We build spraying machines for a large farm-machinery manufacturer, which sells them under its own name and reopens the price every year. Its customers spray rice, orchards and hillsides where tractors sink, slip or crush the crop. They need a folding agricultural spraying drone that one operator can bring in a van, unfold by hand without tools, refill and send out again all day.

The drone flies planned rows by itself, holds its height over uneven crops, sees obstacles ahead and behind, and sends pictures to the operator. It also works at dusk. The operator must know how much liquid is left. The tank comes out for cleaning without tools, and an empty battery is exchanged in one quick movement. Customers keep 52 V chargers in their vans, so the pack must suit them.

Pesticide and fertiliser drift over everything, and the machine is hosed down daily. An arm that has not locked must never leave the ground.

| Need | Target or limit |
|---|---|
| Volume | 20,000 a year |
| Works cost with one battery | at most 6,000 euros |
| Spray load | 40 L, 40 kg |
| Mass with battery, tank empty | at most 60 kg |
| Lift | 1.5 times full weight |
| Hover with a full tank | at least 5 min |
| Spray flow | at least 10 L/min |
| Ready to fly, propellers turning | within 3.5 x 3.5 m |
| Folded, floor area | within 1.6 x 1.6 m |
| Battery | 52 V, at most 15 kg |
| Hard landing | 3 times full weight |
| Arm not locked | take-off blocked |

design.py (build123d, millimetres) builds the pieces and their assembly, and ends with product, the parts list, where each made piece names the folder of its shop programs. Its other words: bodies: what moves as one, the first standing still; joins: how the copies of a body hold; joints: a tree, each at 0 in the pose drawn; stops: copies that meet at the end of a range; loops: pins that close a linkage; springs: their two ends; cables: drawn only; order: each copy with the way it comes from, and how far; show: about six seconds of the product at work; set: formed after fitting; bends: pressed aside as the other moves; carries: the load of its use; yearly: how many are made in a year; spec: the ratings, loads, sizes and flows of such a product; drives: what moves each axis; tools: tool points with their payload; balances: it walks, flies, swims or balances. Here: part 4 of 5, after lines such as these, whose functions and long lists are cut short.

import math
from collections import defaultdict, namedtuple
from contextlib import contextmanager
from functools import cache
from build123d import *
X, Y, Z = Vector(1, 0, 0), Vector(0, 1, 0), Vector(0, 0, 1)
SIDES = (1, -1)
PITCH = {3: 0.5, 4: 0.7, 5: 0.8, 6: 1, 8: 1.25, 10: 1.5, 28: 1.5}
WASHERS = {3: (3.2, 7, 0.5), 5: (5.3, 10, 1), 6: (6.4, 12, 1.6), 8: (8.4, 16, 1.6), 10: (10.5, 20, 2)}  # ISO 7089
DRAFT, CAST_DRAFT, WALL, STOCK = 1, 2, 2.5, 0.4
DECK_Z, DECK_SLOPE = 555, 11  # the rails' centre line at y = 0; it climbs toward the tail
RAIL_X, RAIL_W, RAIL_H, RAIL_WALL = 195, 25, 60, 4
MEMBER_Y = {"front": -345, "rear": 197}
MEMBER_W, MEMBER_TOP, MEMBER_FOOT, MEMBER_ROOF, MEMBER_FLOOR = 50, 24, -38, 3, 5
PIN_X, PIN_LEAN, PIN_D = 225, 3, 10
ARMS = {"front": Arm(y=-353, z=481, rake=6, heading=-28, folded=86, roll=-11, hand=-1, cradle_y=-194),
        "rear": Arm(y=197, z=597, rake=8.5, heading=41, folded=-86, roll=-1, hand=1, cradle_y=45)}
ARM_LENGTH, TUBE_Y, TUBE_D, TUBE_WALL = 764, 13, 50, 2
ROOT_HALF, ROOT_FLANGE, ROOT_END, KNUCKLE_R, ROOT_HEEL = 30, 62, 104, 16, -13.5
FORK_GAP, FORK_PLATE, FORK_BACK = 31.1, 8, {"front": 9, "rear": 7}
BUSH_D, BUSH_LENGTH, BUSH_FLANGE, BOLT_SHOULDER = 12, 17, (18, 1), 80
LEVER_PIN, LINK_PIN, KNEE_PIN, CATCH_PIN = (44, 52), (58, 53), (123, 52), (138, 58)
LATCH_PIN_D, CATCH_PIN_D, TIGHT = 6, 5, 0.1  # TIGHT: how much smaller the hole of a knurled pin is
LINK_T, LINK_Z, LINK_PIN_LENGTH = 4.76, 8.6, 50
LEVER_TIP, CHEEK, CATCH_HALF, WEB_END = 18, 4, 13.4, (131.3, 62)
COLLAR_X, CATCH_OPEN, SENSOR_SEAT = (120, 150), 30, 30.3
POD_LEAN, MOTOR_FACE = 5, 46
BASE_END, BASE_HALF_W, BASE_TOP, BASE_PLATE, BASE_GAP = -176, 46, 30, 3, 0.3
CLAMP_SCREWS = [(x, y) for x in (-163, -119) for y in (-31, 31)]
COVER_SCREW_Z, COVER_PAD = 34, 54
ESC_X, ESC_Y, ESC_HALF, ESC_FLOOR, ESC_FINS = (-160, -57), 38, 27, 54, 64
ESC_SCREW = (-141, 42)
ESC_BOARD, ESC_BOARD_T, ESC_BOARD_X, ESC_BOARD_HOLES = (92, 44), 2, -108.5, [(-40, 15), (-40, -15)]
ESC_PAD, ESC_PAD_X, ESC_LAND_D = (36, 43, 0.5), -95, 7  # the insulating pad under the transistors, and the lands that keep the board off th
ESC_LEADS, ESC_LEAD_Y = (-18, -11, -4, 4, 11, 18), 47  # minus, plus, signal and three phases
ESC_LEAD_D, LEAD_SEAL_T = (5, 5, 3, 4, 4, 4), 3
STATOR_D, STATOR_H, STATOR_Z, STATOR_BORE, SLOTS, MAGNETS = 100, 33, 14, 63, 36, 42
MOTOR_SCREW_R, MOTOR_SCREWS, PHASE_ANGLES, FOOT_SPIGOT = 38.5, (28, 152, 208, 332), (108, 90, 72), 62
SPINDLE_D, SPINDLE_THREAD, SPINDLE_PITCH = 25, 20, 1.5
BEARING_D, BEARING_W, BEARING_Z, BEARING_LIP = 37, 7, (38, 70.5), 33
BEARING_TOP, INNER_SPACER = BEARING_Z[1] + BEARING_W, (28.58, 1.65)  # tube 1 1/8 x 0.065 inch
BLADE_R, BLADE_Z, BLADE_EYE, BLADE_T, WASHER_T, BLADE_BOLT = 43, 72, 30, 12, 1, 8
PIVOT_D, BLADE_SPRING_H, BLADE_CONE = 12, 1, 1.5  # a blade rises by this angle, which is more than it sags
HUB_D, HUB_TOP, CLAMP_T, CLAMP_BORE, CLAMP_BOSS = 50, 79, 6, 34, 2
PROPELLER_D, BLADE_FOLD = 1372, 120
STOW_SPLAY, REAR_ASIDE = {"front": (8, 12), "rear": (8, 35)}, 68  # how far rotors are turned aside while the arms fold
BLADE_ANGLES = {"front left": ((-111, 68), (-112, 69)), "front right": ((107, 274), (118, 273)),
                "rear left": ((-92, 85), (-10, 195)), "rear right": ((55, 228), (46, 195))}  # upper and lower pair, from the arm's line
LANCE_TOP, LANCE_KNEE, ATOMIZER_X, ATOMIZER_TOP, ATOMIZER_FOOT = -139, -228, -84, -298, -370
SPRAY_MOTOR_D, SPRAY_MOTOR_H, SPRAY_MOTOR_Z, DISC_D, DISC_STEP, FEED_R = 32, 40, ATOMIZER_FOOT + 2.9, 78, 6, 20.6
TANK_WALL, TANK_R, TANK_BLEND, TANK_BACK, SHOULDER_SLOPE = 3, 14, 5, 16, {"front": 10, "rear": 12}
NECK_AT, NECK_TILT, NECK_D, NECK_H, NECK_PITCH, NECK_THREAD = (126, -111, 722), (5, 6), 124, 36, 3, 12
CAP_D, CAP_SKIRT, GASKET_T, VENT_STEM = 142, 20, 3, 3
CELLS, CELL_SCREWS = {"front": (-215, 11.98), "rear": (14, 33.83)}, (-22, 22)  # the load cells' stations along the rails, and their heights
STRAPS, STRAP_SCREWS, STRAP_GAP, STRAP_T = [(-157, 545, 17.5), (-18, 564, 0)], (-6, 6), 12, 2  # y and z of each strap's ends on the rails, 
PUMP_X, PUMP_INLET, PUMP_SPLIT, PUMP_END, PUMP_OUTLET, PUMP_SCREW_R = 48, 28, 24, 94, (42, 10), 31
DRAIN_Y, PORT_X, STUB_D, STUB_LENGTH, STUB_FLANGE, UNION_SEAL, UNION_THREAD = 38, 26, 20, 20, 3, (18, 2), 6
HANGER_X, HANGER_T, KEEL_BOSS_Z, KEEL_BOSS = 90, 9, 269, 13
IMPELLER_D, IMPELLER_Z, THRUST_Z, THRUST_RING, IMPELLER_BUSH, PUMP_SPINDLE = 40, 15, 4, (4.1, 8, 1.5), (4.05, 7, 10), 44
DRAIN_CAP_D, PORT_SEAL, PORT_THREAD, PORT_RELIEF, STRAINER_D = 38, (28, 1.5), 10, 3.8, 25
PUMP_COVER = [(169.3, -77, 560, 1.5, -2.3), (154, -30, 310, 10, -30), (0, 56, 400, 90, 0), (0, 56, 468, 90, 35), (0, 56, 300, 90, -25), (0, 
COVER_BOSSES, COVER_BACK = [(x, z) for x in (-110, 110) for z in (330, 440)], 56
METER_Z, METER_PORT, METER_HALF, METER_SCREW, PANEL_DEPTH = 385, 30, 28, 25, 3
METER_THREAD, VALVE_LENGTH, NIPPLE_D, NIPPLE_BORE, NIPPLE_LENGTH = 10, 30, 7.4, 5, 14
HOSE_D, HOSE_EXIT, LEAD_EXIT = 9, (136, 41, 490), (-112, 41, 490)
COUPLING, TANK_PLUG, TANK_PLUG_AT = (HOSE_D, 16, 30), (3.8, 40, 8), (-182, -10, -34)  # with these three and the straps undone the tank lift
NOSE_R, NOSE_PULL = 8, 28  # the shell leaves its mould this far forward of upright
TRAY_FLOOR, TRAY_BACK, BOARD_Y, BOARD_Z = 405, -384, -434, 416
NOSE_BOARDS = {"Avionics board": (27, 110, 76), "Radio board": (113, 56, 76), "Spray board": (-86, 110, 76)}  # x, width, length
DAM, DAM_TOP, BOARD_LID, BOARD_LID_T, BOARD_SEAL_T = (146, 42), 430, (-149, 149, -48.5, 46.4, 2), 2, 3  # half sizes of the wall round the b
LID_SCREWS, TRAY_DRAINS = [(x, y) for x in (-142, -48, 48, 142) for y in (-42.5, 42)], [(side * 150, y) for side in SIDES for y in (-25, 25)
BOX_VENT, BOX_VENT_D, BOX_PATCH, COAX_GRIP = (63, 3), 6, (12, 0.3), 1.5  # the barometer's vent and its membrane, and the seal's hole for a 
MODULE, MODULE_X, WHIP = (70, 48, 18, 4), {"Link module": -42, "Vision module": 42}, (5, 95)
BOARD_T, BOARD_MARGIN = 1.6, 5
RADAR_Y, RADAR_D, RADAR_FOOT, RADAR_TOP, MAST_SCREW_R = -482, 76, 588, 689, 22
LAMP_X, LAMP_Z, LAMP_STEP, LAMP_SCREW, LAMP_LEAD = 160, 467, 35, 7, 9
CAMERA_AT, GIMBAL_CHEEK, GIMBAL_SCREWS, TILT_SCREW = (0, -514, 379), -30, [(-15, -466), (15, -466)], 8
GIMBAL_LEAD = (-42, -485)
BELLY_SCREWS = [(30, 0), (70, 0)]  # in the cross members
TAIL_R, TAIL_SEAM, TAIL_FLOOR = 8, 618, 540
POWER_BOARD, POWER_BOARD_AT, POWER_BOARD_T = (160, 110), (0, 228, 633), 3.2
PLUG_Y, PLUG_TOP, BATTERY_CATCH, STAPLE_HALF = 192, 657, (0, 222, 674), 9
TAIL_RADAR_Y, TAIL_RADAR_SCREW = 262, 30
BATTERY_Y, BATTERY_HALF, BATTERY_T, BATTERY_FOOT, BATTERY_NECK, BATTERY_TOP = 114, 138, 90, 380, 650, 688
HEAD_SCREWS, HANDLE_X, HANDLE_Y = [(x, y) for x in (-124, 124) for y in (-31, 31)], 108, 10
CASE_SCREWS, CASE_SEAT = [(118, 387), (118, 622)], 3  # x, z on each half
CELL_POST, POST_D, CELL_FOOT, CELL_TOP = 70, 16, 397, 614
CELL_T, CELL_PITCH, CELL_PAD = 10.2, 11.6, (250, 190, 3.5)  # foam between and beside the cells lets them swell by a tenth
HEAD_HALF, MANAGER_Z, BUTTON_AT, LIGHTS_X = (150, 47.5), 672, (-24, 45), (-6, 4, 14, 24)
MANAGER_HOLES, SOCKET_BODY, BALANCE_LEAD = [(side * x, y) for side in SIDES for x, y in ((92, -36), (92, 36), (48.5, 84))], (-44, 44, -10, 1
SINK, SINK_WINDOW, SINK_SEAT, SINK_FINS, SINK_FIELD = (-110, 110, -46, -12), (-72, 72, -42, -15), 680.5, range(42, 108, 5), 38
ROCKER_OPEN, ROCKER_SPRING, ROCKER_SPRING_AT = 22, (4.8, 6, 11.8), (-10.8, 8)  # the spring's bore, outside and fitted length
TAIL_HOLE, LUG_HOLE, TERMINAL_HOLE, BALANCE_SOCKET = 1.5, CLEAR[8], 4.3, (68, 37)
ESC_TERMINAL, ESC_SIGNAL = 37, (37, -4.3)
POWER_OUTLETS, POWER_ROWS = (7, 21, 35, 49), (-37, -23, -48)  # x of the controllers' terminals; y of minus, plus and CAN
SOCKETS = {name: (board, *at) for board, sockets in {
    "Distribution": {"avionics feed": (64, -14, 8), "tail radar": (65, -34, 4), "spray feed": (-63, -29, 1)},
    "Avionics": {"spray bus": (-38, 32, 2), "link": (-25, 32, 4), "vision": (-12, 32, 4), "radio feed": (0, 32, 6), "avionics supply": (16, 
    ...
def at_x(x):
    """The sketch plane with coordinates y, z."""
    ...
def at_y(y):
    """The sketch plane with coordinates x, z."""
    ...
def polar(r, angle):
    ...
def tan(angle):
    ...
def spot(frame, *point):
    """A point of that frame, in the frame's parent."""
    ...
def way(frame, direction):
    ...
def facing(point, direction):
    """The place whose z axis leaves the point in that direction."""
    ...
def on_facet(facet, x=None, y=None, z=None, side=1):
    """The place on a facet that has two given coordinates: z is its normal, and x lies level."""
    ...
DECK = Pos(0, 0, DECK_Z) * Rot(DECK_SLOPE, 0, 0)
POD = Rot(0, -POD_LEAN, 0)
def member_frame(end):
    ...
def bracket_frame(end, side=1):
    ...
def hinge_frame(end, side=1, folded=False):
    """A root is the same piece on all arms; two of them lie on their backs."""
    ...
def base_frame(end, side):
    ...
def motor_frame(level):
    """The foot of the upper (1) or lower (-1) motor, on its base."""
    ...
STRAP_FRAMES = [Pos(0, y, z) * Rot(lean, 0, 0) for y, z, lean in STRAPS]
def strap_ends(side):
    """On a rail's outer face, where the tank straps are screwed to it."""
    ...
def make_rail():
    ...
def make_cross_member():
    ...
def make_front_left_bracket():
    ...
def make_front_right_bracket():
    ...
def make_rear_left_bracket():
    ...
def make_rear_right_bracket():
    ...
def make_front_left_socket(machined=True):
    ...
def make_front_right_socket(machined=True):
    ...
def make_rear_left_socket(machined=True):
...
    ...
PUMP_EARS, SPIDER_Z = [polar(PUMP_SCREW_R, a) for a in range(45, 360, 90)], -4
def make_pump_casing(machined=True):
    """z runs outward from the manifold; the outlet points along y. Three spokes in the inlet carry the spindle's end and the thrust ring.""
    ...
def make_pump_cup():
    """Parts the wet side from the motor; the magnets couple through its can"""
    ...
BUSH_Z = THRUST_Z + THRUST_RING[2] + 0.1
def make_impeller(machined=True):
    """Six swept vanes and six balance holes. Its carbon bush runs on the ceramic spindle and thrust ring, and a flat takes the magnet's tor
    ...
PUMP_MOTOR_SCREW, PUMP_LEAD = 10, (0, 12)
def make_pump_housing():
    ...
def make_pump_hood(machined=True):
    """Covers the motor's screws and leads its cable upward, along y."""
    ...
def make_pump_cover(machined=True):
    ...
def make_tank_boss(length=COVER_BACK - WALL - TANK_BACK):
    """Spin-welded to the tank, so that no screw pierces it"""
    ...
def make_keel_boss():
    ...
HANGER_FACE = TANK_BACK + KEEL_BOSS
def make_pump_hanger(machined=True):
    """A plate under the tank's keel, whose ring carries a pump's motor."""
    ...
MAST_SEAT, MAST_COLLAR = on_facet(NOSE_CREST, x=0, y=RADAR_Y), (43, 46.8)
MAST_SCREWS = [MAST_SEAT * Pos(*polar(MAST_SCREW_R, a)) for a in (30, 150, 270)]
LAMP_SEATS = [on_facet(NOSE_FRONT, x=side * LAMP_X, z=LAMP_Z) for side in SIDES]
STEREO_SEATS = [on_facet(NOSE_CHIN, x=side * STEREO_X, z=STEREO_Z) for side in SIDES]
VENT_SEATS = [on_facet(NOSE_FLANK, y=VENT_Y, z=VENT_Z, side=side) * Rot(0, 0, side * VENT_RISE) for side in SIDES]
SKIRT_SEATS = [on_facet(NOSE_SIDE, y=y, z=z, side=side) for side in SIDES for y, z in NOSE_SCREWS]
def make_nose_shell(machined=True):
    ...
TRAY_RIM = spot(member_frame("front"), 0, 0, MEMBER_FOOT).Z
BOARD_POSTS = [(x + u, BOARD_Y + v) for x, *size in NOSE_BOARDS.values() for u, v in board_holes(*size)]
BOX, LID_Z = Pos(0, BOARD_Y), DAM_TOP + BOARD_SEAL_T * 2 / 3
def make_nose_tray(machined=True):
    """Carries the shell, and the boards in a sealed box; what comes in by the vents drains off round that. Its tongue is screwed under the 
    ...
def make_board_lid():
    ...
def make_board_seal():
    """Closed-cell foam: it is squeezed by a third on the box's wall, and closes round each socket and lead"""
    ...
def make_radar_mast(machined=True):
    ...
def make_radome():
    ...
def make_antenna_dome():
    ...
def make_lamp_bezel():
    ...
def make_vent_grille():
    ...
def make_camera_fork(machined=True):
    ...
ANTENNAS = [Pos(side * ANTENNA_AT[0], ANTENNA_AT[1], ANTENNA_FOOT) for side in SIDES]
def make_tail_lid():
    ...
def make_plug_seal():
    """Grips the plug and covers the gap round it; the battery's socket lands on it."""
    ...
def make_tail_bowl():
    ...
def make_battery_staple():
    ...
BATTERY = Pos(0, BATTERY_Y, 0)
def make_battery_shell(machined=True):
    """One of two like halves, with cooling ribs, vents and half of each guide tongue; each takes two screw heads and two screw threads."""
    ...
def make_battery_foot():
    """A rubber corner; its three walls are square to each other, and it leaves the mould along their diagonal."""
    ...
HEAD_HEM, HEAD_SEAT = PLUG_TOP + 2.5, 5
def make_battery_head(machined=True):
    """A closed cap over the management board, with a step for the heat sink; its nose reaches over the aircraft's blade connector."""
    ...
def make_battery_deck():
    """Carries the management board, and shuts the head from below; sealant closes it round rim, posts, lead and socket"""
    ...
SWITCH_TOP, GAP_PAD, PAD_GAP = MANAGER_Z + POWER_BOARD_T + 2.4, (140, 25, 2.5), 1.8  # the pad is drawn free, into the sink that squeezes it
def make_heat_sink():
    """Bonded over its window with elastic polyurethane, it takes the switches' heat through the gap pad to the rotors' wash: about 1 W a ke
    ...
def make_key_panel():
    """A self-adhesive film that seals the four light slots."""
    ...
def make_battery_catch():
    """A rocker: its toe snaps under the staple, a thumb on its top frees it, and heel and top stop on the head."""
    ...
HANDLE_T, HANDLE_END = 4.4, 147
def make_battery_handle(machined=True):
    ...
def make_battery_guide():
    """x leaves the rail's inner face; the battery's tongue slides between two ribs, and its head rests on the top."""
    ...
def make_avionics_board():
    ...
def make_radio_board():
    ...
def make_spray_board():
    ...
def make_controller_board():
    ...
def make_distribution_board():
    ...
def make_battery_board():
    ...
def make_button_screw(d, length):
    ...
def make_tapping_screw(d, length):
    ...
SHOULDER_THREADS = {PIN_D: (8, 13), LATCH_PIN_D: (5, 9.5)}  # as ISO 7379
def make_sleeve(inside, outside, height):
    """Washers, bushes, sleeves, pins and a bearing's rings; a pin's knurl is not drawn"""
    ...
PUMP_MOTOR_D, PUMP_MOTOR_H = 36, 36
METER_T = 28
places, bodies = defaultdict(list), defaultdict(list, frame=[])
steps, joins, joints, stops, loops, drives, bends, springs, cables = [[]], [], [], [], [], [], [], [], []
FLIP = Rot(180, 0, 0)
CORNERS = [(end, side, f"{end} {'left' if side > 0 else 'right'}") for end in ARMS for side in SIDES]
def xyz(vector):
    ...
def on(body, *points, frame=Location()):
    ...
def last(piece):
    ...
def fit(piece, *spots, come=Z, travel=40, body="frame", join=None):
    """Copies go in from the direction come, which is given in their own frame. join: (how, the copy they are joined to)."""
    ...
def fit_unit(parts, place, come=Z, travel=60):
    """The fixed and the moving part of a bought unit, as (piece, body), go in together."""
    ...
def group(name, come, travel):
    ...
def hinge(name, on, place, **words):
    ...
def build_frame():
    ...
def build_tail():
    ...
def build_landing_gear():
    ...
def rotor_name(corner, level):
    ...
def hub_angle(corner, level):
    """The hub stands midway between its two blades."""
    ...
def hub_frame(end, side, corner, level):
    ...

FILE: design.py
def build_motor(end, side, corner, level):
    base, arm, rotor = base_frame(end, side), f"{corner} arm", rotor_name(corner, level)
    motor, hub = base * motor_frame(level), hub_frame(end, side, corner, level)
    half = fit("Upper base" if level > 0 else "Lower base", base, body=arm, join=("clamp", last("Arm tube")))
    foot = fit("Motor foot", motor, body=arm)
    fit("Screw M5x10", *(motor * Pos(*polar(MOTOR_SCREW_R, a), -4) * FLIP for a in MOTOR_SCREWS), body=arm)
    fit("Lead sleeve", *(motor * Pos(*polar(MOTOR_SCREW_R, a), -4.5) for a in PHASE_ANGLES), body=arm, join=("glue", foot))
    stator = fit("Stator", motor * Pos(0, 0, STATOR_Z), travel=80, body=arm, join=("glue", foot))
    with group(rotor, way(motor, Z), 90):
        bell = fit("Bell plate", hub, body=rotor)
        magnets = fit("Magnet ring", hub, come=-Z, body=rotor, join=("glue", bell))
        for z in BEARING_Z:
            inner, outer = fit_unit([("Bearing inner ring", arm), ("Bearing outer ring", rotor)], hub * Pos(0, 0, z))
            joins.extend([[inner, foot, "press"], [outer, bell, "press"]])
            if z == BEARING_Z[0]:
                fit("Bearing spacer", hub * Pos(0, 0, z + BEARING_W), body=rotor)
                fit("Inner spacer", hub * Pos(0, 0, z + BEARING_W), body=arm)
    lance = level < 0 and end == "rear"
    screw = fit("Lance stem" if lance else "Spindle plug", motor * Pos(0, 0, BEARING_TOP), body=arm)
    if level < 0 and not lance:
        fit("Link antenna", motor * Pos(0, 0, BEARING_TOP), body=arm, join=("glue", screw))
    fit("Hub cap" if level > 0 else "Hub seal" if lance else "Spike", hub * Pos(0, 0, BEARING_TOP), travel=110, body=rotor)
    hinge(rotor, arm, base * POD * Pos(0, 0, level * (MOTOR_FACE + BLADE_Z)))
    drives.append({"joint": rotor, "by": [stator, magnets], "rated": 12, "peak": 15, "speed": 15000})  # 0.2 N m an ampere; hovering at 90 kg asks 7
    return half


def build_controller(place, name, arm):
    """Potted with its two plugs as one unit; loom and motor plug in under the pod cover."""
    with group(name, way(place, Y), 40):
        case = fit("Controller case", place, body=arm)
        board = place * Plane((ESC_BOARD_X, ESC_FLOOR, 0), x_dir=X, z_dir=-Y).location
        fit("Thermal pad", board * Pos(ESC_PAD_X - ESC_BOARD_X, 0, -ESC_PAD[2]), body=arm, join=("glue", case))
        fit("Controller board", board, body=arm)
        fit("Screw M3x8", *(board * Pos(*at, ESC_BOARD_T) for at in ESC_BOARD_HOLES), body=arm)
        seal = fit("Lead seal", place * at_x(ESC_X[1] - LEAD_SEAL_T).location, come=-X, body=arm, join=("glue", case))
        fit("Controller lid", place * at_y(ESC_Y).location, body=arm, join=("glue", case))
        fit("Arm lens", place * Plane((ESC_X[0] + 0.1, 0, 0), x_dir=Y, z_dir=-X).location * Pos(0, 0, 0.06), body=arm, join=("glue", case))
        for piece, z in (("Supply plug", ESC_LEADS[1]), ("Motor plug", ESC_LEADS[4])):
            fit(piece, place * Plane((ESC_X[1], ESC_LEAD_Y, z), x_dir=Z, z_dir=X).location, body=arm, join=("glue", seal))
    fit("Screw M3x8", *(place * facing((*ESC_SCREW, level * BASE_TOP), Z * level) for level in SIDES), body=arm)

def build_latch(at, corner):
    """A knee lever that shuts 4 degrees past centre: 3 kN in its links press it onto the collar with 40 N, and the sprung catch carries nothing."""
    arm, lever, link, catch = (f"{corner} {part}" for part in ("arm", "lever", "link", "catch"))
    root, line = last("Arm root"), Vector(KNEE_PIN) - Vector(LINK_PIN)
    fit("Stop screw", *(at * facing(bore.at, X) for bore in ROOT_BORES), body=arm)
    fit("Link pin", at * Pos(*LINK_PIN, -LINK_PIN_LENGTH / 2), travel=60, body=arm, join=("press", root))
    for level in SIDES:
        middle = Vector(*LINK_PIN, level * (LINK_Z + LINK_T / 2) - LINK_T / 2) + line / 2
        fit("Latch link", at * Plane(middle, x_dir=line, z_dir=Z).location, come=Z * level, body=link)
    handle = fit("Latch lever", at, come=Y, body=lever)
    fit("Knee pin", at * Pos(*KNEE_PIN, -LEVER_TIP), body=lever, join=("press", handle))
    build_catch(at * Pos(*CATCH_PIN), catch, lever, handle)
    hinge(lever, "frame", at * Pos(*LEVER_PIN))  # lever and links turn only as far as the arm's fold takes them
    hinge(link, lever, at * Pos(*KNEE_PIN))
    loops.append({"between": [link, arm], "at": xyz(spot(at, *LINK_PIN)), "axis": xyz(way(at, Z))})


def build_catch(at, name, on, fork):
    with group(name, way(at, X), 40):
        catch = fit("Latch catch", at, body=name)
        spring = fit("Catch spring", at, body=on)
    fit("Catch pin", at * Pos(0, 0, -LEVER_TIP), body=on, join=("press", fork))
    hinge(name, on, at, range=[0, CATCH_OPEN])
    springs.append({"copy": spring, "from": [on, xyz(spot(at, COIL_TIPS[0]))], "to": [name, xyz(spot(at, COIL_TIPS[1]))]})
    stops.extend({"joint": name, "at": angle, "between": [catch, fork]} for angle in (0, CATCH_OPEN))


def build_arm(end, side, corner):
    at, base, arm = hinge_frame(end, side), base_frame(end, side), f"{corner} arm"
    upright = at * Rot(90 - 90 * side * ARMS[end].hand, 0, 0)
    with group(arm, way(at, X), 120):
        root = fit("Arm root", at, body=arm)
        fit("Hinge bush", *(place * Pos(0, 0, ROOT_HALF) for place in (at, at * FLIP)), body=arm, join=("press", root))
        tube = fit("Arm tube", base, come=X, travel=80, body=arm, join=("glue", root))
        collar = fit("Catch collar", at * TUBE_AXIS * Pos(0, 0, COLLAR_X[0]), travel=600, body=arm, join=("glue", tube))
        fit("Lock sensor", at * Pos(COLLAR_X[0] + 5, TUBE_Y + SENSOR_SEAT) * Rot(-90, 0, 0), body=arm, join=("glue", collar))  # it senses the knee pin, only past centre
        for level in SIDES:
            with group(f"{rotor_name(corner, level)} motor", way(base, Z * level), 60):
                build_motor(end, side, corner, level)
        fit("Screw M5x45", *(base * Pos(*at, BASE_TOP) for at in CLAMP_SCREWS), travel=60, body=arm)
        for level, place in zip(SIDES, (base, base * FLIP)):
            build_controller(place, f"{rotor_name(corner, level)} controller", arm)
        for hand, cover in zip(SIDES, ("Left pod cover", "Right pod cover")):
            fit(cover, base * POD, come=Y * hand, travel=80, body=arm)
            fit("Screw M4x8", *(base * POD * facing((0, hand * (COVER_PAD + 2), level * COVER_SCREW_Z), Y * hand) for level in SIDES), body=arm)
        build_latch(at, corner)
    jaw, ear = FORK_GAP + FORK_PLATE, upright.inverse() * at * Pos(*LEVER_PIN)
    for place, bolt, d in ((upright, "Hinge bolt", PIN_D), (upright * Pos(ear.position), "Latch bolt", LATCH_PIN_D)):
        size, under = SHOULDER_THREADS[d][0], place * FLIP * Pos(0, 0, max(jaw, BOLT_SHOULDER - jaw - WASHERS[d][2]))
        fit(f"Washer M{d}", place * Pos(0, 0, jaw), travel=20)
        fit(bolt, place * Pos(0, 0, jaw + WASHERS[d][2]), travel=100)
        fit(f"Washer M{size}", under, travel=20)
        fit(f"Nut M{size}", under * Pos(0, 0, WASHERS[size][2]), travel=20)
    fold = ARMS[end].hand * (ARMS[end].folded - ARMS[end].heading)
    number = CORNERS.index((end, side, corner)) + 1
    hinge(arm, "frame", at, range=[fold, 0], after=stowed(end, side, corner), holds_by=[last("Latch catch"), last("Catch collar")])
    stops.extend([{"joint": arm, "at": 0, "between": [root, f"{corner.capitalize()} bracket-1"]}, {"joint": arm, "at": fold, "between": [tube, f"Cradle-{number}"]}])
    bends.append([f"Bumper-{number}", tube])


def stowed(end, side, corner):
    """Before an arm folds, its catch is lifted, its lever is pulled over centre and its blades are laid along it; a rear arm follows the front one."""
    pose, outward = {f"{corner} catch": CATCH_OPEN, f"{corner} lever": 2 * PAST_CENTRE}, -side * ARMS[end].hand
    for level in SIDES:
        rotor, hub = rotor_name(corner, level), hub_angle(corner, level)
        pose[rotor] = 90 + outward * STOW_SPLAY[end][level < 0] - hub
        for k, angle in enumerate(BLADE_ANGLES[corner][level < 0]):
            pose[f"{rotor} blade {k + 1}"] = (90, -90)[k] - (angle - hub - 180 * k)
    other = next(c for c in CORNERS if c[0] != end and c[1] == side)
    if end == "front":
        return pose | {rotor_name(other[2], level): -side * REAR_ASIDE - hub_angle(other[2], level) for level in SIDES}
    return stowed(*other) | pose | {f"{other[2]} arm": ARMS["front"].heading - ARMS["front"].folded}


def build_propeller(end, side, corner, level):
    """Each screw is drawn tight on a steel sleeve, on which the blade turns; a disc spring gives the washers 1 N m of friction."""
    hub, rotor = hub_frame(end, side, corner, level), rotor_name(corner, level)
    pod, angle = base_frame(end, side) * POD, hub_angle(corner, level)
    for k, heading in enumerate(BLADE_ANGLES[corner][level < 0]):
        name, swing = f"{rotor} blade {k + 1}", heading - angle - 180 * k
        pivot = pod * Rot(0, 0, angle + 180 * k) * Pos(BLADE_R, 0, level * (MOTOR_FACE + BLADE_Z)) * Rot(0, 0, swing)
        bolt = hub * Rot(0, 0, 180 * k) * Pos(BLADE_R, 0, 0)
        fit("Pivot sleeve", bolt * Pos(0, 0, BLADE_SEAT), body=rotor)
        fit("Blade spring", bolt * Pos(0, 0, BLADE_SEAT), body=rotor)
        washer = fit("Blade washer", bolt * Pos(0, 0, BLADE_SEAT + BLADE_SPRING_H), body=rotor)
        with group(name, way(hub, Z), 30):
            blade = fit("CCW blade" if side * ARMS[end].hand * level > 0 else "CW blade", pivot, body=name)
            fit("Blade bush", pivot * Pos(0, 0, 1 - BLADE_T / 2), body=name, join=("press", blade))
        fit("Blade washer", bolt * Pos(0, 0, HUB_TOP - WASHER_T), body=rotor)
        hinge(name, rotor, pivot, range=[-BLADE_FOLD - swing, BLADE_FOLD - swing], holds_by=[washer, blade])
    fit("Blade clamp", hub * Pos(0, 0, HUB_TOP), travel=130, body=rotor)
    fit("Screw M8x35", *(hub * Pos(x, 0, HUB_TOP + CLAMP_T + CLAMP_BOSS) for x in (BLADE_R, -BLADE_R)), body=rotor)


def build_lance(end, side, corner):
    pod, arm, name = base_frame(end, side) * POD, f"{corner} arm", f"{corner[5:]} atomizer"
    motor = pod * Pos(ATOMIZER_X, 0, SPRAY_MOTOR_Z)
    fit("Lance shell", pod, come=-Y, body=arm)
    stator, rotor = fit_unit([("Atomizer motor", arm), ("Atomizer rotor", name)], motor, come=Y)
    fit("Hose clip", motor * FEED_NIPPLE * Pos(0, 0, 3), body=arm, join=("crimp", stator))
    fit("Lance cap", pod, come=Y, body=arm)
    fit("Nut M3", *(pod * seat for seat in lance_seats(-1)), body=arm)
    fit("Screw M3x16", *(pod * seat for seat in lance_seats(1)), body=arm)
    for k, spinner in enumerate(("Upper disc", "Lower disc"), 1):
        fit(spinner, motor * Pos(0, 0, -4 - k * DISC_STEP), come=-Z, body=name)
    under = motor * Pos(0, 0, -4 - 2 * DISC_STEP) * FLIP
    fit("Washer M3", under, body=name)
    fit("Screw M3x8", under * Pos(0, 0, 0.5), body=name)
    hinge(name, arm, motor)
    drives.append({"joint": name, "by": [stator, rotor], "rated": 0.22, "peak": 0.26, "speed": 84000})  # 6 L a minute at full speed asks 0.21


def module_frame(name):
    """On the front cross member's face, with y upward."""
    return member_frame("front") * Pos(MODULE_X[name], -MEMBER_W / 2, -2) * Rot(90, 0, 0)


def build_nose():
    for name in MODULE_X:
        fit(name, module_frame(name), join=("glue", "Cross member-1"))  # on conductive tape: the member cools them
    with group("nose tray", -Z, 60):
        tray = fit("Nose tray")
        fit("Insert M3", *(place * Pos(0, 0, -WALL) for place in SKIRT_SEATS), travel=10, join=("press", tray))  # inserts are knurled, and set hot
        for name, (x, *_) in NOSE_BOARDS.items():
            fit(name, Pos(x, BOARD_Y, BOARD_Z))
        fit("Screw 2.9x9.5", *(Pos(*at, BOARD_Z + BOARD_T) for at in BOARD_POSTS))
        fit("Board seal", BOX * Pos(0, 0, LID_Z - BOARD_SEAL_T))
        lid = fit("Board lid", BOX * Pos(0, 0, LID_Z))
        fit("Vent patch", BOX * Pos(*BOX_VENT, LID_Z + BOARD_LID_T), join=("glue", lid))
        fit("Screw 2.9x9.5", *(BOX * Pos(*at, LID_Z + BOARD_LID_T) for at in LID_SCREWS))
        with group("camera gimbal", -Z, 40):
            fit("Camera fork")
            motor, camera = fit_unit([("Tilt motor", "frame"), ("Pilot camera", "camera tilt")], Pos(CAMERA_AT), come=-Z)
            fit("Screw M3x8", *(facing(Vector(CAMERA_AT) + (GIMBAL_CHEEK - 3.2, side * TILT_SCREW, 0), -X) for side in SIDES))
        fit("Screw 3.5x9.5", *(Pos(*at, TRAY_FLOOR - 3) * FLIP for at in GIMBAL_SCREWS))
    fit("Screw M4x8", *(Pos(side * x, MEMBER_Y["front"] + y, TRAY_RIM - 3) * FLIP for x, y in BELLY_SCREWS for side in SIDES))
    hinge("camera tilt", "frame", facing(CAMERA_AT, X), range=[-15, 90])
    drives.append({"joint": "camera tilt", "by": [motor, camera], "rated": 0.03, "peak": 0.06, "speed": 90})
    with group("nose shell", Vector(0, -tan(NOSE_PULL), 1).normalized(), 200):
        shell = fit("Nose shell")
        with group("main radar", way(MAST_SEAT, Z), 40):
            mast = fit("Radar mast")
            fit("Insert M3", *(place * FLIP for place in MAST_SCREWS), travel=10, join=("press", mast))
            fit("Main radar", Pos(0, RADAR_Y, RADAR_FOOT + 5), join=("glue", mast))
            fit("Radome", Pos(0, RADAR_Y, RADAR_FOOT), travel=110, join=("glue", mast))
        fit("Screw M3x6", *(place * FLIP * Pos(0, 0, WALL) for place in MAST_SCREWS), travel=20)
        fit("Stereo camera", *STEREO_SEATS, join=("glue", shell))
        fit("Vent grille", *VENT_SEATS, join=("glue", shell))
        fit("Twin lamp", *LAMP_SEATS)
        fit("Lamp bezel", *LAMP_SEATS)
        fit("Screw M3x20", *(place * Pos(side * LAMP_SCREW, 0, 11) for place in LAMP_SEATS for side in SIDES))
        fit("Nut M3", *(place * FLIP * Pos(side * LAMP_SCREW, 0, WALL) for place in LAMP_SEATS for side in SIDES), travel=12)
    fit("Screw M3x6", *SKIRT_SEATS, travel=15)


def pump_frame(side):
    return SUMP * Plane((side * PUMP_X, 0, 0), x_dir=Y * side, z_dir=X * side).location


def casing_frame(side):
    """The outlet points up and to the rear."""
    return pump_frame(side) * Rot(0, 0, -45 * side)


def build_pump(side, name):
    at = casing_frame(side)
    with group(name, X * side, 40):
        casing = fit("Pump casing", at)
        fit("Hose clip", at * facing((0, PUMP_OUTLET[0] - NIPPLE_LENGTH + 3, PUMP_OUTLET[1]), Y), join=("crimp", casing))
        fit("Thrust ring", at * Pos(0, 0, THRUST_Z))
        fit("Pump seal", at * Pos(0, 0, PUMP_SPLIT - 0.6))
        with group(f"{name} cup", X * side, 40):
            cup = fit("Pump cup", at * Pos(0, 0, PUMP_SPLIT))
            fit("Pump spindle", at * Pos(0, 0, PUMP_SPLIT + 20 - PUMP_SPINDLE), come=-Z, join=("press", cup))
            with group(f"{name} impeller", X * -side, 50):
                impeller = fit("Impeller", at, body=name)
                fit("Impeller bush", at * Pos(0, 0, BUSH_Z), come=-Z, body=name, join=("press", impeller))
                fit("Impeller magnet", at * Pos(0, 0, PUMP_SPLIT + 2), body=name, join=("press", impeller))
        with group(f"{name} drive", X * side, 40):
            housing = fit("Pump housing", at)
            motor = at * Pos(0, 0, PUMP_END - WALL - PUMP_MOTOR_H)
            stator, rotor = fit_unit([("Pump motor", "frame"), ("Pump rotor", name)], motor, come=-Z, travel=80)
            fit("Drive magnet", at * Pos(0, 0, PUMP_SPLIT + 4.5), come=-Z, body=name, join=("press", rotor))
            fit("Screw M3x8", *(at * Pos(x * PUMP_MOTOR_SCREW, 0, PUMP_END) for x in SIDES))
        fit("Screw 2.9x16", *(at * Pos(*ear, PUMP_SPLIT + 6) for ear in PUMP_EARS), travel=90)
        fit("Pump hanger", Pos(side * HANGER_X, 0, 0), come=X * side, travel=70)
        fit("Pump hood", pump_frame(side) * Pos(0, 0, PUMP_END), join=("glue", housing))
    fit("Screw 3.5x13", facing((side * HANGER_X, HANGER_FACE + 3, KEEL_BOSS_Z), Y))
    hinge(name, "frame", at)
    drives.append({"joint": name, "by": [stator, rotor], "rated": 0.06, "peak": 0.09, "speed": 54000})


def valve_frame(side):
    return METER * Plane((side * METER_PORT, -METER_T / 2, -METER_HALF), x_dir=X * side, z_dir=-Z).location


def through_cover(exit, side, inside, outside):
    return on("frame", Z * -inside, Z * outside, frame=on_facet(PUMP_COVER[3], x=side * exit[0], z=exit[2]))


def hose_leap(side):
    """A hose's free run from the pump cover to the rail."""
    return through_cover(HOSE_EXIT, side, 27, 18)[1:] + on("frame", (side * 212, 88, 522))


def build_tank():
    drain, mouth = SUMP * facing((0, DRAIN_Y, 0), Y), NECK * Pos(0, 0, NECK_H)
    with group("spray tank", Z, 500):
        tank = fit("Tank")
        fit("Neck ring", mouth, join=("weld", tank))
        manifold = fit("Sump manifold", SUMP, come=-Z, join=("weld", tank))
        for side in SIDES:
            face = pump_frame(side) * Pos(0, 0, -PORT_THREAD)
            with group(f"{'left' if side > 0 else 'right'} union", X * side, 30):
                fit("Union stub", face, join=("weld", manifold))
                fit("Union nut", face, come=-Z)
            fit("Union seal", face * Pos(0, 0, -UNION_GROOVE / 2))
            fit("Keel boss", facing((side * HANGER_X, TANK_BACK, KEEL_BOSS_Z), Y), join=("weld", tank))
        fit("Strainer", SUMP, come=Y, travel=70)
        fit("Port seal", drain * Pos(0, 0, -SEAL_DEPTH / 2))
        fit("Drain cap", drain)
        build_pump(1, "left pump")
        build_pump(-1, "right pump")
        fit("Tank boss", *(facing((x, TANK_BACK, z), Y) for x, z in COVER_BOSSES), join=("weld", tank))
        with group("pump cover", Y, 160):
            fit("Pump cover")
            with group("flow meter", -Y, 40):
                meter = fit("Flow meter", METER)
                for side in SIDES:
                    valve = fit("Shut-off valve", valve_frame(side))
                    fit("Hose clip", valve_frame(side) * Pos(0, 0, VALVE_LENGTH + 3), join=("crimp", valve))
                    fit("Hose clip", METER * Pos(side * METER_PORT, -METER_T / 2, METER_HALF + 3), join=("crimp", meter))
            fit("Screw M4x8", *(METER * facing((side * METER_SCREW, WALL, 0), Y) for side in SIDES))
        fit("Screw 3.5x13", *(facing((x, COVER_BACK, z), Y) for x, z in COVER_BOSSES))
        with group("filler cap", way(mouth, Z), 40):
            cap = fit("Filler cap", mouth, body="filler cap")
            fit("Cap gasket", mouth * Pos(0, 0, CAP_ROOF - GASKET_T), come=-Z, body="filler cap", join=("press", cap))
            fit("Vent valve", mouth * Pos(0, 0, CAP_TOP + 1), come=-Z, body="filler cap", join=("snap", cap))
    fit("Tank plug", DECK * Pos(TANK_PLUG_AT) * Rot(90, 0, 0), come=-Y, travel=15)
    for side in SIDES:
        start, end = (point for _, point in hose_leap(side))
        fit("Hose coupling", facing((start + end) / 2, end - start) * Pos(0, 0, -COUPLING[2] / 2), travel=15)
    ends = [place for side in SIDES for place in strap_ends(side)]
    fit("Strap spacer", *ends)
    fit("Tank strap", *STRAP_FRAMES, travel=240)
    fit("Screw M4x20", *(place * Pos(0, 0, STRAP_GAP + STRAP_T) for place in ends))
    joins.extend([tank, f"Tank pad-{k + 1}", "rests"] for k in range(len(places["Tank pad"])))
    hinge("filler cap", "frame", mouth, type="screw", pitch=NECK_PITCH, range=[0, 360 * NECK_THREAD / NECK_PITCH], comes_out=True)


def build_rocker(head):
    at, name = Plane(BATTERY_CATCH, x_dir=Y, z_dir=X).location, "battery catch"
    seat = at * facing(ROCKER_SPRING_AT, X)
    with group(name, Y, 40):
        catch = fit("Battery catch", at, body=name)
        spring = fit("Rocker spring", seat, come=-Z, body="battery")
    fit("Catch pin", at * Pos(0, 0, -LEVER_TIP), body="battery", join=("press", head))
    hinge(name, "battery", at, range=[0, ROCKER_OPEN])
    springs.append({"copy": spring, "from": ["battery", xyz(seat.position)], "to": [name, xyz(spot(seat, 0, 0, ROCKER_SPRING[2]))]})
    stops.extend({"joint": name, "at": angle, "between": [catch, head]} for angle in (0, ROCKER_OPEN))


def build_battery():
    def part(piece, *spots, **words):
        return fit(piece, *(BATTERY * place for place in spots or [Location()]), body="battery", **words)

    with group("battery", Z, 320):
        back = part("Battery shell")
        with group("cell stack", -Y, 60):
            stack = part("Cell stack", join=("glue", back))
            part("Cell pad", *(Pos(0, side * (3 * CELL_PITCH + CELL_T / 2), CELL_FOOT + 102) * Rot(-90 * side, 0, 0) for side in SIDES), join=("glue", stack))
        front = part("Battery shell", Rot(0, 0, 180), come=Y, travel=60)
        part("Screw 3.5x13", *(facing((side * x, side * CASE_SEAT, z), Y * side) for x, z in CASE_SCREWS for side in SIDES), travel=60)
        for x, y in HEAD_SCREWS:
            part("Insert M4", Pos(x, y, BATTERY_NECK - 0.35), travel=10, join=("press", back if y > 0 else front))
        for x, y, angle in ((-1, -1, 0), (1, -1, 90), (1, 1, 180), (-1, 1, 270)):
            corner = Pos(x * (BATTERY_HALF - 0.4), y * BATTERY_T / 2, BATTERY_FOOT + 0.4) * Rot(0, 0, angle)
            part("Battery foot", corner, come=Vector(-1, -1, -1).normalized(), join=("glue", back if y > 0 else front))
        deck = part("Battery deck", join=("glue", stack))
        with group("battery board", Z, 40):
            board = part("Battery board", Pos(0, 0, MANAGER_Z))
            part("Battery socket", Pos(0, PLUG_Y - BATTERY_Y, PLUG_TOP), come=-Z, join=("solder", board))
        lugs = [Pos(side * CELL_POST, 0, MANAGER_Z + POWER_BOARD_T) for side in SIDES]
        part("Screw 2.9x9.5", *(Pos(*at, MANAGER_Z + POWER_BOARD_T) for at in MANAGER_HOLES))
        part("Washer M8", *lugs)
        part("Screw M8x16", *(lug * Pos(0, 0, WASHERS[8][2]) for lug in lugs))
        with group("battery head", Z, 50):
            head = part("Battery head", join=("glue", deck))
            sink = part("Heat sink", join=("glue", head))  # an elastic polyurethane bond, 0.5 thick
            part("Gap pad", Pos(0, sum(SINK_WINDOW[2:]) / 2, SWITCH_TOP), come=-Z, join=("glue", sink))
            part("Battery handle", Pos(0, HANDLE_Y, BATTERY_TOP))
            part("Screw M5x16", *(Pos(side * HANDLE_X, HANDLE_Y, BATTERY_TOP + HANDLE_T) for side in SIDES))
            part("Nut M5", *(Pos(side * HANDLE_X, HANDLE_Y, BATTERY_TOP - WALL) * FLIP for side in SIDES))
            part("Power button", Pos(*BUTTON_AT, BATTERY_TOP - WALL), come=-Z, join=("glue", head))
            part("Key panel", Pos(0, 0, BATTERY_TOP), join=("glue", head))
        part("Screw M4x10", *(Pos(*at, BATTERY_NECK + HEAD_SEAT) for at in HEAD_SCREWS), travel=50)
        for x, y, angle in ((-1, -1, 90), (1, -1, 180), (1, 1, 270), (-1, 1, 0)):
            corner = Pos(x * (HEAD_HALF[0] - 0.3), y * (HEAD_HALF[1] - 0.3), BATTERY_TOP) * Rot(0, 0, angle) * FLIP
            part("Battery foot", corner, come=Vector(-1, -1, -1).normalized(), join=("glue", head))
    build_rocker(head)
    hinge("battery", "frame", BATTERY * Pos(0, 0, BATTERY_NECK), type="slide", range=[0, 320], comes_out=True, holds_by="hand", after={"battery catch": ROCKER_OPEN})  # its weight seats it and the catch keeps it
    stops.append({"joint": "battery", "at": 0, "between": [head, "Battery guide-1"]})


METER = Pos(0, COVER_BACK - PANEL_DEPTH - WALL, METER_Z)
build_frame()
build_tail()
build_landing_gear()
build_nose()
for corner in CORNERS:
    build_arm(*corner)
build_tank()
for corner in CORNERS:
    for level in SIDES:
        build_propeller(*corner, level)
for corner in CORNERS[2:]:
    build_lance(*corner)
build_battery()


# ---------------------------------------------------------------- cables and hoses

BLACK_LEAD, CLEAR_HOSE = "black rubber", "#d8dde0 plastic"
ARM_LOOM = [(5, -2.3, 7.4), (5, 4.5, 3.2), (3, 3, 8.4)]  # one controller's leads, up to its supply plug: d, place across and up
WINDOW_Y, LOOM_Y, PLUG_H = sum(ROOT_WINDOW[:2]) / 2, {"front": 249, "rear": 260}, 16
SPRAY_LEAD_D, STEM_HOSE_X, STEM_LEAD_X = 4.5, 2.3, -4.6  # an atomizer's lead has two 1 mm2 cores and a signal pair; it lies beside the hose in the stem
POWER_FACE = Pos(POWER_BOARD_AT) * FLIP
BOARD_FACES = {"Distribution": POWER_FACE, **{name.split()[0]: Pos(x, BOARD_Y, BOARD_Z + BOARD_T) for name, (x, *_) in NOSE_BOARDS.items()}}


def cable(d, corners, finish=BLACK_LEAD):
    """Runs straight from corner to corner, and takes each in an arc of four diameters, or of what the runs beside it leave."""
    runs = [b - a for (_, a), (_, b) in zip(corners, corners[1:])]
    wanted = [0, *(4 * d * tan(a.get_angle(b) / 2) + 1 for a, b in zip(runs, runs[1:])), 0]
    room = [min(1, (run.length - 0.5) / (a + b + 0.01)) for run, a, b in zip(runs, wanted, wanted[1:])]
    reach = [0, *(w * min(a, b) for w, a, b in zip(wanted[1:], room, room[1:])), 0]
    through = []
    for k, run in enumerate(run.normalized() for run in runs):
        through += [[corners[k + step][0], xyz(corners[k + step][1] + run * sign * reach[k + step]), xyz(run)] for step, sign in ((0, 1), (1, -1))]
    cables.append({"d": d, "finish": finish, "through": through})


def plug(name, rise=24, body="frame"):
    """A lead's last run, down into its socket."""
    board, x, y, _ = SOCKETS[name]
    return on(body, (x, y, PLUG_H + rise), (x, y, 1), frame=BOARD_FACES[board])


def beside(corners, across, up):
    """One lead of a loom that runs nearly level; across is to the left."""
    lefts = [Z.cross(b - a).normalized() for (_, a), (_, b) in zip(corners, corners[1:])]
    return [(body, point + (a + b) * (across / (1 + a.dot(b))) + Z * up) for (body, point), a, b in zip(corners, lefts[:1] + lefts, lefts + lefts[-1:])]


def rail_way(side, y):
    """From the tail through a rail, to y in the nose."""
    line = lambda y: (side * (RAIL_X - RAIL_W / 2), y, DECK_Z - 1.7 + y * tan(DECK_SLOPE))
    return on("frame", (side * 105, LOOM_Y["front"], 598), line(LOOM_Y["front"]), line(y))


def bight(end, side):
    """The slack that an arm's fold takes up: a loop in the nose, or one in the tail."""
    if end == "front":
        return rail_way(side, -400) + on("frame", (side * 120, -424, 478), (side * 120, -476, 478), (side * 172, -476, 478), (side * 172, -428, 478))
    return on("frame", (side * 56, 304, 580), (side * 128, 304, 580), (side * 136, LOOM_Y[end], 582), (side * 184, LOOM_Y[end], 586))


def small_bight(end, side, z):
    """The same for a single lead, from the hinge inward; it lies over the loom."""
    corners = [(172, -428), (164, -482), (116, -482), (108, -428)] if end == "front" else [(184, 274), (134, 282), (134, 244)]
    return on("frame", *((side * x, y, z) for x, y in corners))


def arm_way(end, side, corner, across, up):
    """From the tail through the hinge, into the tube."""
    at = hinge_frame(end, side)
    way_in = bight(end, side) + on("frame", (17, WINDOW_Y, 0), frame=at) + on(f"{corner} arm", (ROOT_END, WINDOW_Y, 0), frame=at)
    return beside(way_in, across * side * ARMS[end].hand, up * (0.78 if end == "front" else 1.1))  # flatter between a rail's spacers


def module_lead(name, u, v):
    """A lead's last run, into a module's face."""
    return on("frame", (u, v, MODULE[2] + 22), (u, v, MODULE[2]), frame=module_frame(name))


def wire_arm(end, side, corner):
    base, arm = base_frame(end, side), f"{corner} arm"
    for level, case in zip(SIDES, (base, base * FLIP)):
        x, motor = side * POWER_OUTLETS[2 * (end == "rear") + (level > 0)], base * motor_frame(level)
        inlet = lambda z: [(ESC_X[1] - 5, ESC_LEAD_Y, z), (ESC_BOARD_X + ESC_TERMINAL, ESC_FLOOR - ESC_BOARD_T - 0.5, z)]
        for (d, across, up), row, z in zip(ARM_LOOM, POWER_ROWS, ESC_LEADS):
            cable(d, on("frame", (x, row, 1), (x, row, 46 - level * up), frame=POWER_FACE) + arm_way(end, side, corner, across, level * up)
                  + on(arm, (-150, 10, 0.8 * z), (-18, 10, z), (-18, ESC_LEAD_Y, z), *inlet(z), frame=case))
        for angle, z in zip(PHASE_ANGLES, ESC_LEADS[:2:-1]):
            hole = polar(MOTOR_SCREW_R, angle)
            cable(4, on(arm, *inlet(z)[::-1], (-33, ESC_LEAD_Y, z), frame=case) + on(arm, (*hole, z - MOTOR_FACE), (*hole, STATOR_Z - 3.5), frame=motor))
    at, lead = hinge_frame(end, side), TUBE_Y + SENSOR_SEAT + 2.5
    home = small_bight(end, side, 494) if end == "front" else small_bight(end, side, 612) + beside(rail_way(side, -396), -5.8 * side, 0)[1:]
    cable(2, on(arm, (COLLAR_X[0], lead, 0), frame=at) + on("frame", (24, lead, 0), frame=at) + home + plug(f"{corner} lock", 56))
    if end == "front":
        cable(2, on(arm, (0, 0, BEARING_TOP - 6), (0, 0, -MOTOR_FACE), frame=base * motor_frame(-1)) + on(arm, (-150, 0, 0), frame=base) + arm_way(end, side, corner, -5, 0)[:-3:-1]
              + small_bight(end, side, 490) + module_lead("Link module", side * 25, 16))


def pipe_lance(end, side, corner):
    """Pump to valve, flow meter to atomizer, and the atomizer's lead. A hose is drawn to its nipple's tip, not over it"""
    at, base, arm, port = hinge_frame(end, side), base_frame(end, side), f"{corner} arm", METER * Pos(side * METER_PORT, -METER_T / 2, 0)
    motor, window = base * POD * Pos(ATOMIZER_X, 0, SPRAY_MOTOR_Z), (WINDOW_Y - 4.4, -1.5 * side)
    tip, middle = PUMP_OUTLET
    cable(HOSE_D, on("frame", (0, tip, middle), (0, tip + 14, middle), frame=casing_frame(side)) + on("frame", Z * 62, Z * (VALVE_LENGTH + NIPPLE_LENGTH), frame=valve_frame(side)), CLEAR_HOSE)
    cable(HOSE_D, on("frame", Z * (METER_HALF + NIPPLE_LENGTH), Z * 72, frame=port) + through_cover(HOSE_EXIT, side, 27, 18)[:1] + hose_leap(side)
          + on("frame", (side * -17, -62, 0), frame=bracket_frame(end, side)) + on("frame", (-3.5, *window), frame=at) + on(arm, (ROOT_END, *window), frame=at)
          + on(arm, (-150, 0, 3), frame=base) + on(arm, (STEM_HOSE_X, 0, 3), (STEM_HOSE_X, 0, LANCE_KNEE), frame=base * POD) + on(arm, Z * NIPPLE_LENGTH, frame=motor * FEED_NIPPLE), CLEAR_HOSE)
    name = f"{corner[5:]} atomizer"
    cable(SPRAY_LEAD_D, plug(name, 50)[::-1] + beside(rail_way(side, -398), 0.2 * side, 1.2)[:0:-1] + small_bight(end, side, 608)[::-1] + arm_way(end, side, corner, -6.2, 5.2)[-2:]
          + on(arm, (-150, 0, -4), frame=base) + on(arm, (STEM_LEAD_X, 0, -4), (STEM_LEAD_X, 0, LANCE_KNEE + 3), frame=base * POD) + on(arm, (5, 0, SPRAY_MOTOR_H), frame=motor))


def wire_body():
    for side, hand, feed, supply in ((1, "left", "avionics feed", "avionics supply"), (-1, "right", "spray feed", "spray supply")):
        cable(6, plug(feed, 24)[::-1] + on("frame", (side * 110, LOOM_Y["front"], 596)) + beside(rail_way(side, -402), 5.8 * side, 0)[1:] + plug(supply, 42))
        antenna = on("frame", Z * 0, Z * -45, frame=ANTENNAS[side < 0]) + on("frame", (side * 158, LOOM_Y["front"], 603))
        cable(2, antenna + beside(rail_way(side, -390), 1.6 * side, -1.8)[1:] + plug(f"{hand} antenna", 38))
        for k, (end, (station, _)) in enumerate(CELLS.items()):
            rail = on("frame", (side * (RAIL_X - 0.5), station, 35), (side * (RAIL_X + 6 + 3 * k), station - 6, 34), (side * (RAIL_X + 2 + 3 * k), -245, 33), (side * (184 + 3 * k), -275, 33), frame=DECK)
            cable(2.5, rail + on("frame", (side * (146 + 4 * k), -384, 518)) + plug(f"{end} {hand} load cell", 34))
        cable(3, on("frame", Z * -18, Z * -32, frame=STEREO_SEATS[side < 0]) + module_lead("Vision module", side * 20, 14))
        cable(3, on("frame", (0, LAMP_LEAD, 0), (0, LAMP_LEAD, -30), frame=LAMP_SEATS[side < 0]) + plug(f"{hand} lamp", 32))
    starts = {"flow meter": on("frame", (-45, -METER_T / 2, 0), (-84, -METER_T / 2, 0), frame=METER)}
    for side, name in zip(SIDES, ("left pump", "right pump")):
        starts[name] = (on("frame", (*PUMP_LEAD, PUMP_END - WALL), (*PUMP_LEAD, PUMP_END + 8), frame=casing_frame(side)) + on("frame", (0, 32, PUMP_END + 8), (0, 70, PUMP_END + 8), frame=pump_frame(side))
                        + on("frame", (side * 134, 24, 246), (side * 110, 25, 246), (side * 106, 25, 290), (side * 4 - 88, 22, 325), (side * 4 - 92, 24, 420)))
        coil = on("frame", (23, 0, 9.5), (23, 0, 3.5), (34, 0, -12), frame=valve_frame(side))
        starts[name.replace("pump", "valve")] = coil + on("frame", *[(64, 20, 425), (-70, 20, 425)] * (side > 0), (-80 - side * 2, 21, 448))
    for k, (name, start) in enumerate(starts.items()):
        shift = Vector(*polar(2.9, 72 * k))
        hole = on("frame", shift - Z * 18, shift + Z * 14, frame=on_facet(PUMP_COVER[3], x=LEAD_EXIT[0], z=LEAD_EXIT[2]))
        rail = on("frame", *((TANK_PLUG_AT[0] + TANK_PLUG[0] * (2 - k), y, TANK_PLUG_AT[2]) for y in (40, -268)), frame=DECK)
        cable(3, start + hole + rail + on("frame", (-158, -290 - 4 * k, 460), (-142 + 4 * k, -308, 520), (-130 + 4 * k, -386, 520)) + plug(name))
    cable(4, on("frame", (0, RADAR_Y - 7, RADAR_FOOT - 7), spot(MAST_SEAT, 0, 0, -25)) + plug("main radar"))
    cable(4, on("frame", (0, TAIL_RADAR_Y, TAIL_FLOOR), (0, TAIL_RADAR_Y, TAIL_FLOOR + 20)) + plug("tail radar"))
    cable(3, on("frame", X * GIMBAL_CHEEK, X * GIMBAL_LEAD[0], frame=Pos(CAMERA_AT)) + on("frame", (*GIMBAL_LEAD, CAMERA_AT[2]), (*GIMBAL_LEAD, 490)) + module_lead("Link module", 0, 16))
    cable(4, plug("radio feed")[::-1] + plug("radio supply"))
    cable(3, plug("spray bus")[::-1] + plug("spray control"))
    for name in MODULE_X:
        cable(4, plug(name.split()[0].lower(), 22)[::-1] + module_lead(name, 0, 0))

def wire_battery():
    cable(4, on("battery", (*BALANCE_LEAD, CELL_TOP), (*BALANCE_LEAD, MANAGER_Z - 6), (*BALANCE_SOCKET, MANAGER_Z - 4), frame=BATTERY))


for corner in CORNERS:
    wire_arm(*corner)
for corner in CORNERS[2:]:
    pipe_lance(*corner)
wire_body()
wire_battery()


def thread(male, d, pitch, start, run):
    return {"male": male, "d": d, "pitch": pitch, "from": xyz(start), "to": xyz(Vector(start) + run)}


def tapped(d, mouths, run):
    return [thread(False, d, PITCH[d], mouth, run) for mouth in mouths]


def shoulder_thread(d):
    size, length = SHOULDER_THREADS[d]
    return [thread(True, size, PITCH[size], Z * -BOLT_SHOULDER, Z * -length)]


PLUG_THREADS = [thread(True, SPINDLE_THREAD, SPINDLE_PITCH, Z * -PLUG_THREAD, Z * (PLUG_THREAD - 3))]
MANIFOLD_THREADS = [thread(False, PUMP_INLET, PITCH[PUMP_INLET], port.at, port.along * (PORT_THREAD - PORT_RELIEF)) for port in SUMP_BORES]
PORT_THREADS = [thread(True, PUMP_INLET, PITCH[PUMP_INLET], Z * -PORT_THREAD, Z * PORT_THREAD)]
METER_INLETS = [thread(True, METER_THREAD, 1, (side * METER_PORT, -METER_T / 2, -METER_HALF), Z * -8) for side in SIDES]
BLACK, CHARCOAL, SLATE, BLADE_GREY, GREY = (f"#{c} plastic" for c in ("1d1f22", "2c2f33", "4a4e54", "565c66", "9aa3ad"))
BLACK_METAL, GUNMETAL, ANODISED = "#222428 paint", "#4b4f55 paint", "#222428 anodised"


def flight(turns):
    """The rotors of each pair turn against each other while pumps and atomizers run."""
    rotors = {rotor_name(corner, level): 360 * turns * side * ARMS[end].hand * level for end, side, corner in CORNERS for level in SIDES}
    return rotors | {f"{hand} {unit}": 720 * turns for hand in ("left", "right") for unit in ("pump", "atomizer")}


if __name__ == "__main__":
    assembly = Compound(children=[
        *[place * make_rail() for place in places["Rail"]],  # Rail
        *[place * make_cross_member() for place in places["Cross member"]],  # Cross member
        *[place * make_front_left_bracket() for place in places["Front left bracket"]],  # Front left bracket
        *[place * make_front_right_bracket() for place in places["Front right bracket"]],  # Front right bracket
        *[place * make_rear_left_bracket() for place in places["Rear left bracket"]],  # Rear left bracket
        *[place * make_rear_right_bracket() for place in places["Rear right bracket"]],  # Rear right bracket
        *[place * make_front_left_socket() for place in places["Front left socket"]],  # Front left socket
        *[place * make_front_right_socket() for place in places["Front right socket"]],  # Front right socket
        *[place * make_rear_left_socket() for place in places["Rear left socket"]],  # Rear left socket
        *[place * make_rear_right_socket() for place in places["Rear right socket"]],  # Rear right socket
        *[place * make_landing_hoop() for place in places["Landing hoop"]],  # Landing hoop
        *[place * make_crossbar() for place in places["Crossbar"]],  # Crossbar
        *[place * make_tee_cap() for place in places["Tee cap"]],  # Tee cap
        *[place * make_tee_base() for place in places["Tee base"]],  # Tee base
        *[place * make_cradle() for place in places["Cradle"]],  # Cradle
        *[place * make_battery_guide() for place in places["Battery guide"]],  # Battery guide
        *[place * make_arm_root() for place in places["Arm root"]],  # Arm root
        *[place * make_latch_lever() for place in places["Latch lever"]],  # Latch lever
        *[place * make_latch_link() for place in places["Latch link"]],  # Latch link
        *[place * make_latch_catch() for place in places["Latch catch"]],  # Latch catch
        *[place * make_catch_spring() for place in places["Catch spring"]],  # Catch spring
        *[place * make_catch_collar() for place in places["Catch collar"]],  # Catch collar
        *[place * make_upper_base() for place in places["Upper base"]],  # Upper base
        *[place * make_lower_base() for place in places["Lower base"]],  # Lower base
        *[place * make_left_pod_cover() for place in places["Left pod cover"]],  # Left pod cover
        *[place * make_right_pod_cover() for place in places["Right pod cover"]],  # Right pod cover
        *[place * make_controller_case() for place in places["Controller case"]],  # Controller case
        *[place * make_lead_seal() for place in places["Lead seal"]],  # Lead seal
        *[place * make_controller_lid() for place in places["Controller lid"]],  # Controller lid
        *[place * make_arm_lens() for place in places["Arm lens"]],  # Arm lens
        *[place * make_motor_foot() for place in places["Motor foot"]],  # Motor foot
        *[place * make_bell_plate() for place in places["Bell plate"]],  # Bell plate
        *[place * make_bearing_spacer() for place in places["Bearing spacer"]],  # Bearing spacer
        *[place * make_inner_spacer() for place in places["Inner spacer"]],  # Inner spacer
        *[place * make_spindle_plug() for place in places["Spindle plug"]],  # Spindle plug
        *[place * make_lance_stem() for place in places["Lance stem"]],  # Lance stem
        *[place * make_blade_clamp() for place in places["Blade clamp"]],  # Blade clamp
        *[place * make_hub_cap() for place in places["Hub cap"]],  # Hub cap
        *[place * make_hub_seal() for place in places["Hub seal"]],  # Hub seal
        *[place * make_spike() for place in places["Spike"]],  # Spike
        *[place * make_ccw_blade() for place in places["CCW blade"]],  # CCW blade
        *[place * make_cw_blade() for place in places["CW blade"]],  # CW blade
        *[place * make_lance_cap() for place in places["Lance cap"]],  # Lance cap
        *[place * make_lance_shell() for place in places["Lance shell"]],  # Lance shell
        *[place * make_upper_disc() for place in places["Upper disc"]],  # Upper disc
        *[place * make_lower_disc() for place in places["Lower disc"]],  # Lower disc
        *[place * make_tank() for place in places["Tank"]],  # Tank
        *[place * make_neck_ring() for place in places["Neck ring"]],  # Neck ring
        *[place * make_filler_cap() for place in places["Filler cap"]],  # Filler cap
        *[place * make_sump_manifold() for place in places["Sump manifold"]],  # Sump manifold
        *[place * make_union_stub() for place in places["Union stub"]],  # Union stub
        *[place * make_union_nut() for place in places["Union nut"]],  # Union nut
        *[place * make_drain_cap() for place in places["Drain cap"]],  # Drain cap
        *[place * make_pump_casing() for place in places["Pump casing"]],  # Pump casing
        *[place * make_pump_cup() for place in places["Pump cup"]],  # Pump cup
        *[place * make_impeller() for place in places["Impeller"]],  # Impeller
        *[place * make_pump_housing() for place in places["Pump housing"]],  # Pump housing
        *[place * make_pump_hood() for place in places["Pump hood"]],  # Pump hood
        *[place * make_pump_hanger() for place in places["Pump hanger"]],  # Pump hanger
        *[place * make_pump_cover() for place in places["Pump cover"]],  # Pump cover
        *[place * make_tank_boss() for place in places["Tank boss"]],  # Tank boss
        *[place * make_keel_boss() for place in places["Keel boss"]],  # Keel boss
        *[place * make_nose_shell() for place in places["Nose shell"]],  # Nose shell
        *[place * make_nose_tray() for place in places["Nose tray"]],  # Nose tray
        *[place * make_board_lid() for place in places["Board lid"]],  # Board lid
        *[place * make_board_seal() for place in places["Board seal"]],  # Board seal
        *[place * make_radar_mast() for place in places["Radar mast"]],  # Radar mast
        *[place * make_radome() for place in places["Radome"]],  # Radome
        *[place * make_lamp_bezel() for place in places["Lamp bezel"]],  # Lamp bezel
        *[place * make_vent_grille() for place in places["Vent grille"]],  # Vent grille
        *[place * make_camera_fork() for place in places["Camera fork"]],  # Camera fork
        *[place * make_tail_lid() for place in places["Tail lid"]],  # Tail lid
        *[place * make_plug_seal() for place in places["Plug seal"]],  # Plug seal
        *[place * make_tail_bowl() for place in places["Tail bowl"]],  # Tail bowl
        *[place * make_antenna_dome() for place in places["Antenna dome"]],  # Antenna dome
        *[place * make_battery_staple() for place in places["Battery staple"]],  # Battery staple
        *[place * make_battery_shell() for place in places["Battery shell"]],  # Battery shell
        *[place * make_battery_foot() for place in places["Battery foot"]],  # Battery foot
        *[place * make_battery_head() for place in places["Battery head"]],  # Battery head
        *[place * make_battery_deck() for place in places["Battery deck"]],  # Battery deck
        *[place * make_heat_sink() for place in places["Heat sink"]],  # Heat sink
        *[place * make_key_panel() for place in places["Key panel"]],  # Key panel
        *[place * make_battery_handle() for place in places["Battery handle"]],  # Battery handle
        *[place * make_battery_catch() for place in places["Battery catch"]],  # Battery catch
        *[place * make_sleeve(*ROCKER_SPRING) for place in places["Rocker spring"]],  # Rocker spring
        *[place * make_controller_board() for place in places["Controller board"]],  # Controller board
        *[place * make_distribution_board() for place in places["Distribution board"]],  # Distribution board
        *[place * make_avionics_board() for place in places["Avionics board"]],  # Avionics board
        *[place * make_radio_board() for place in places["Radio board"]],  # Radio board
        *[place * make_spray_board() for place in places["Spray board"]],  # Spray board
        *[place * make_battery_board() for place in places["Battery board"]],  # Battery board
        *[place * make_button_screw(3, 6) for place in places["Screw M3x6"]],  # Screw M3x6
        *[place * make_button_screw(3, 8) for place in places["Screw M3x8"]],  # Screw M3x8
        *[place * make_button_screw(3, 16) for place in places["Screw M3x16"]],  # Screw M3x16
        *[place * make_button_screw(3, 20) for place in places["Screw M3x20"]],  # Screw M3x20
        *[place * make_button_screw(3, 30) for place in places["Screw M3x30"]],  # Screw M3x30
        *[place * make_button_screw(4, 8) for place in places["Screw M4x8"]],  # Screw M4x8
        *[place * make_button_screw(4, 10) for place in places["Screw M4x10"]],  # Screw M4x10
        *[place * make_button_screw(4, 20) for place in places["Screw M4x20"]],  # Screw M4x20
        *[place * make_button_screw(5, 10) for place in places["Screw M5x10"]],  # Screw M5x10
        *[place * make_button_screw(5, 16) for place in places["Screw M5x16"]],  # Screw M5x16
        *[place * make_button_screw(5, 45) for place in places["Screw M5x45"]],  # Screw M5x45
        *[place * make_button_screw(5, 45) for place in places["Bracket screw"]],  # Bracket screw
        *[place * make_button_screw(8, 16) for place in places["Screw M8x16"]],  # Screw M8x16
        *[place * make_button_screw(8, 35) for place in places["Screw M8x35"]],  # Screw M8x35
        *[place * make_tapping_screw(2.9, 9.5) for place in places["Screw 2.9x9.5"]],  # Screw 2.9x9.5
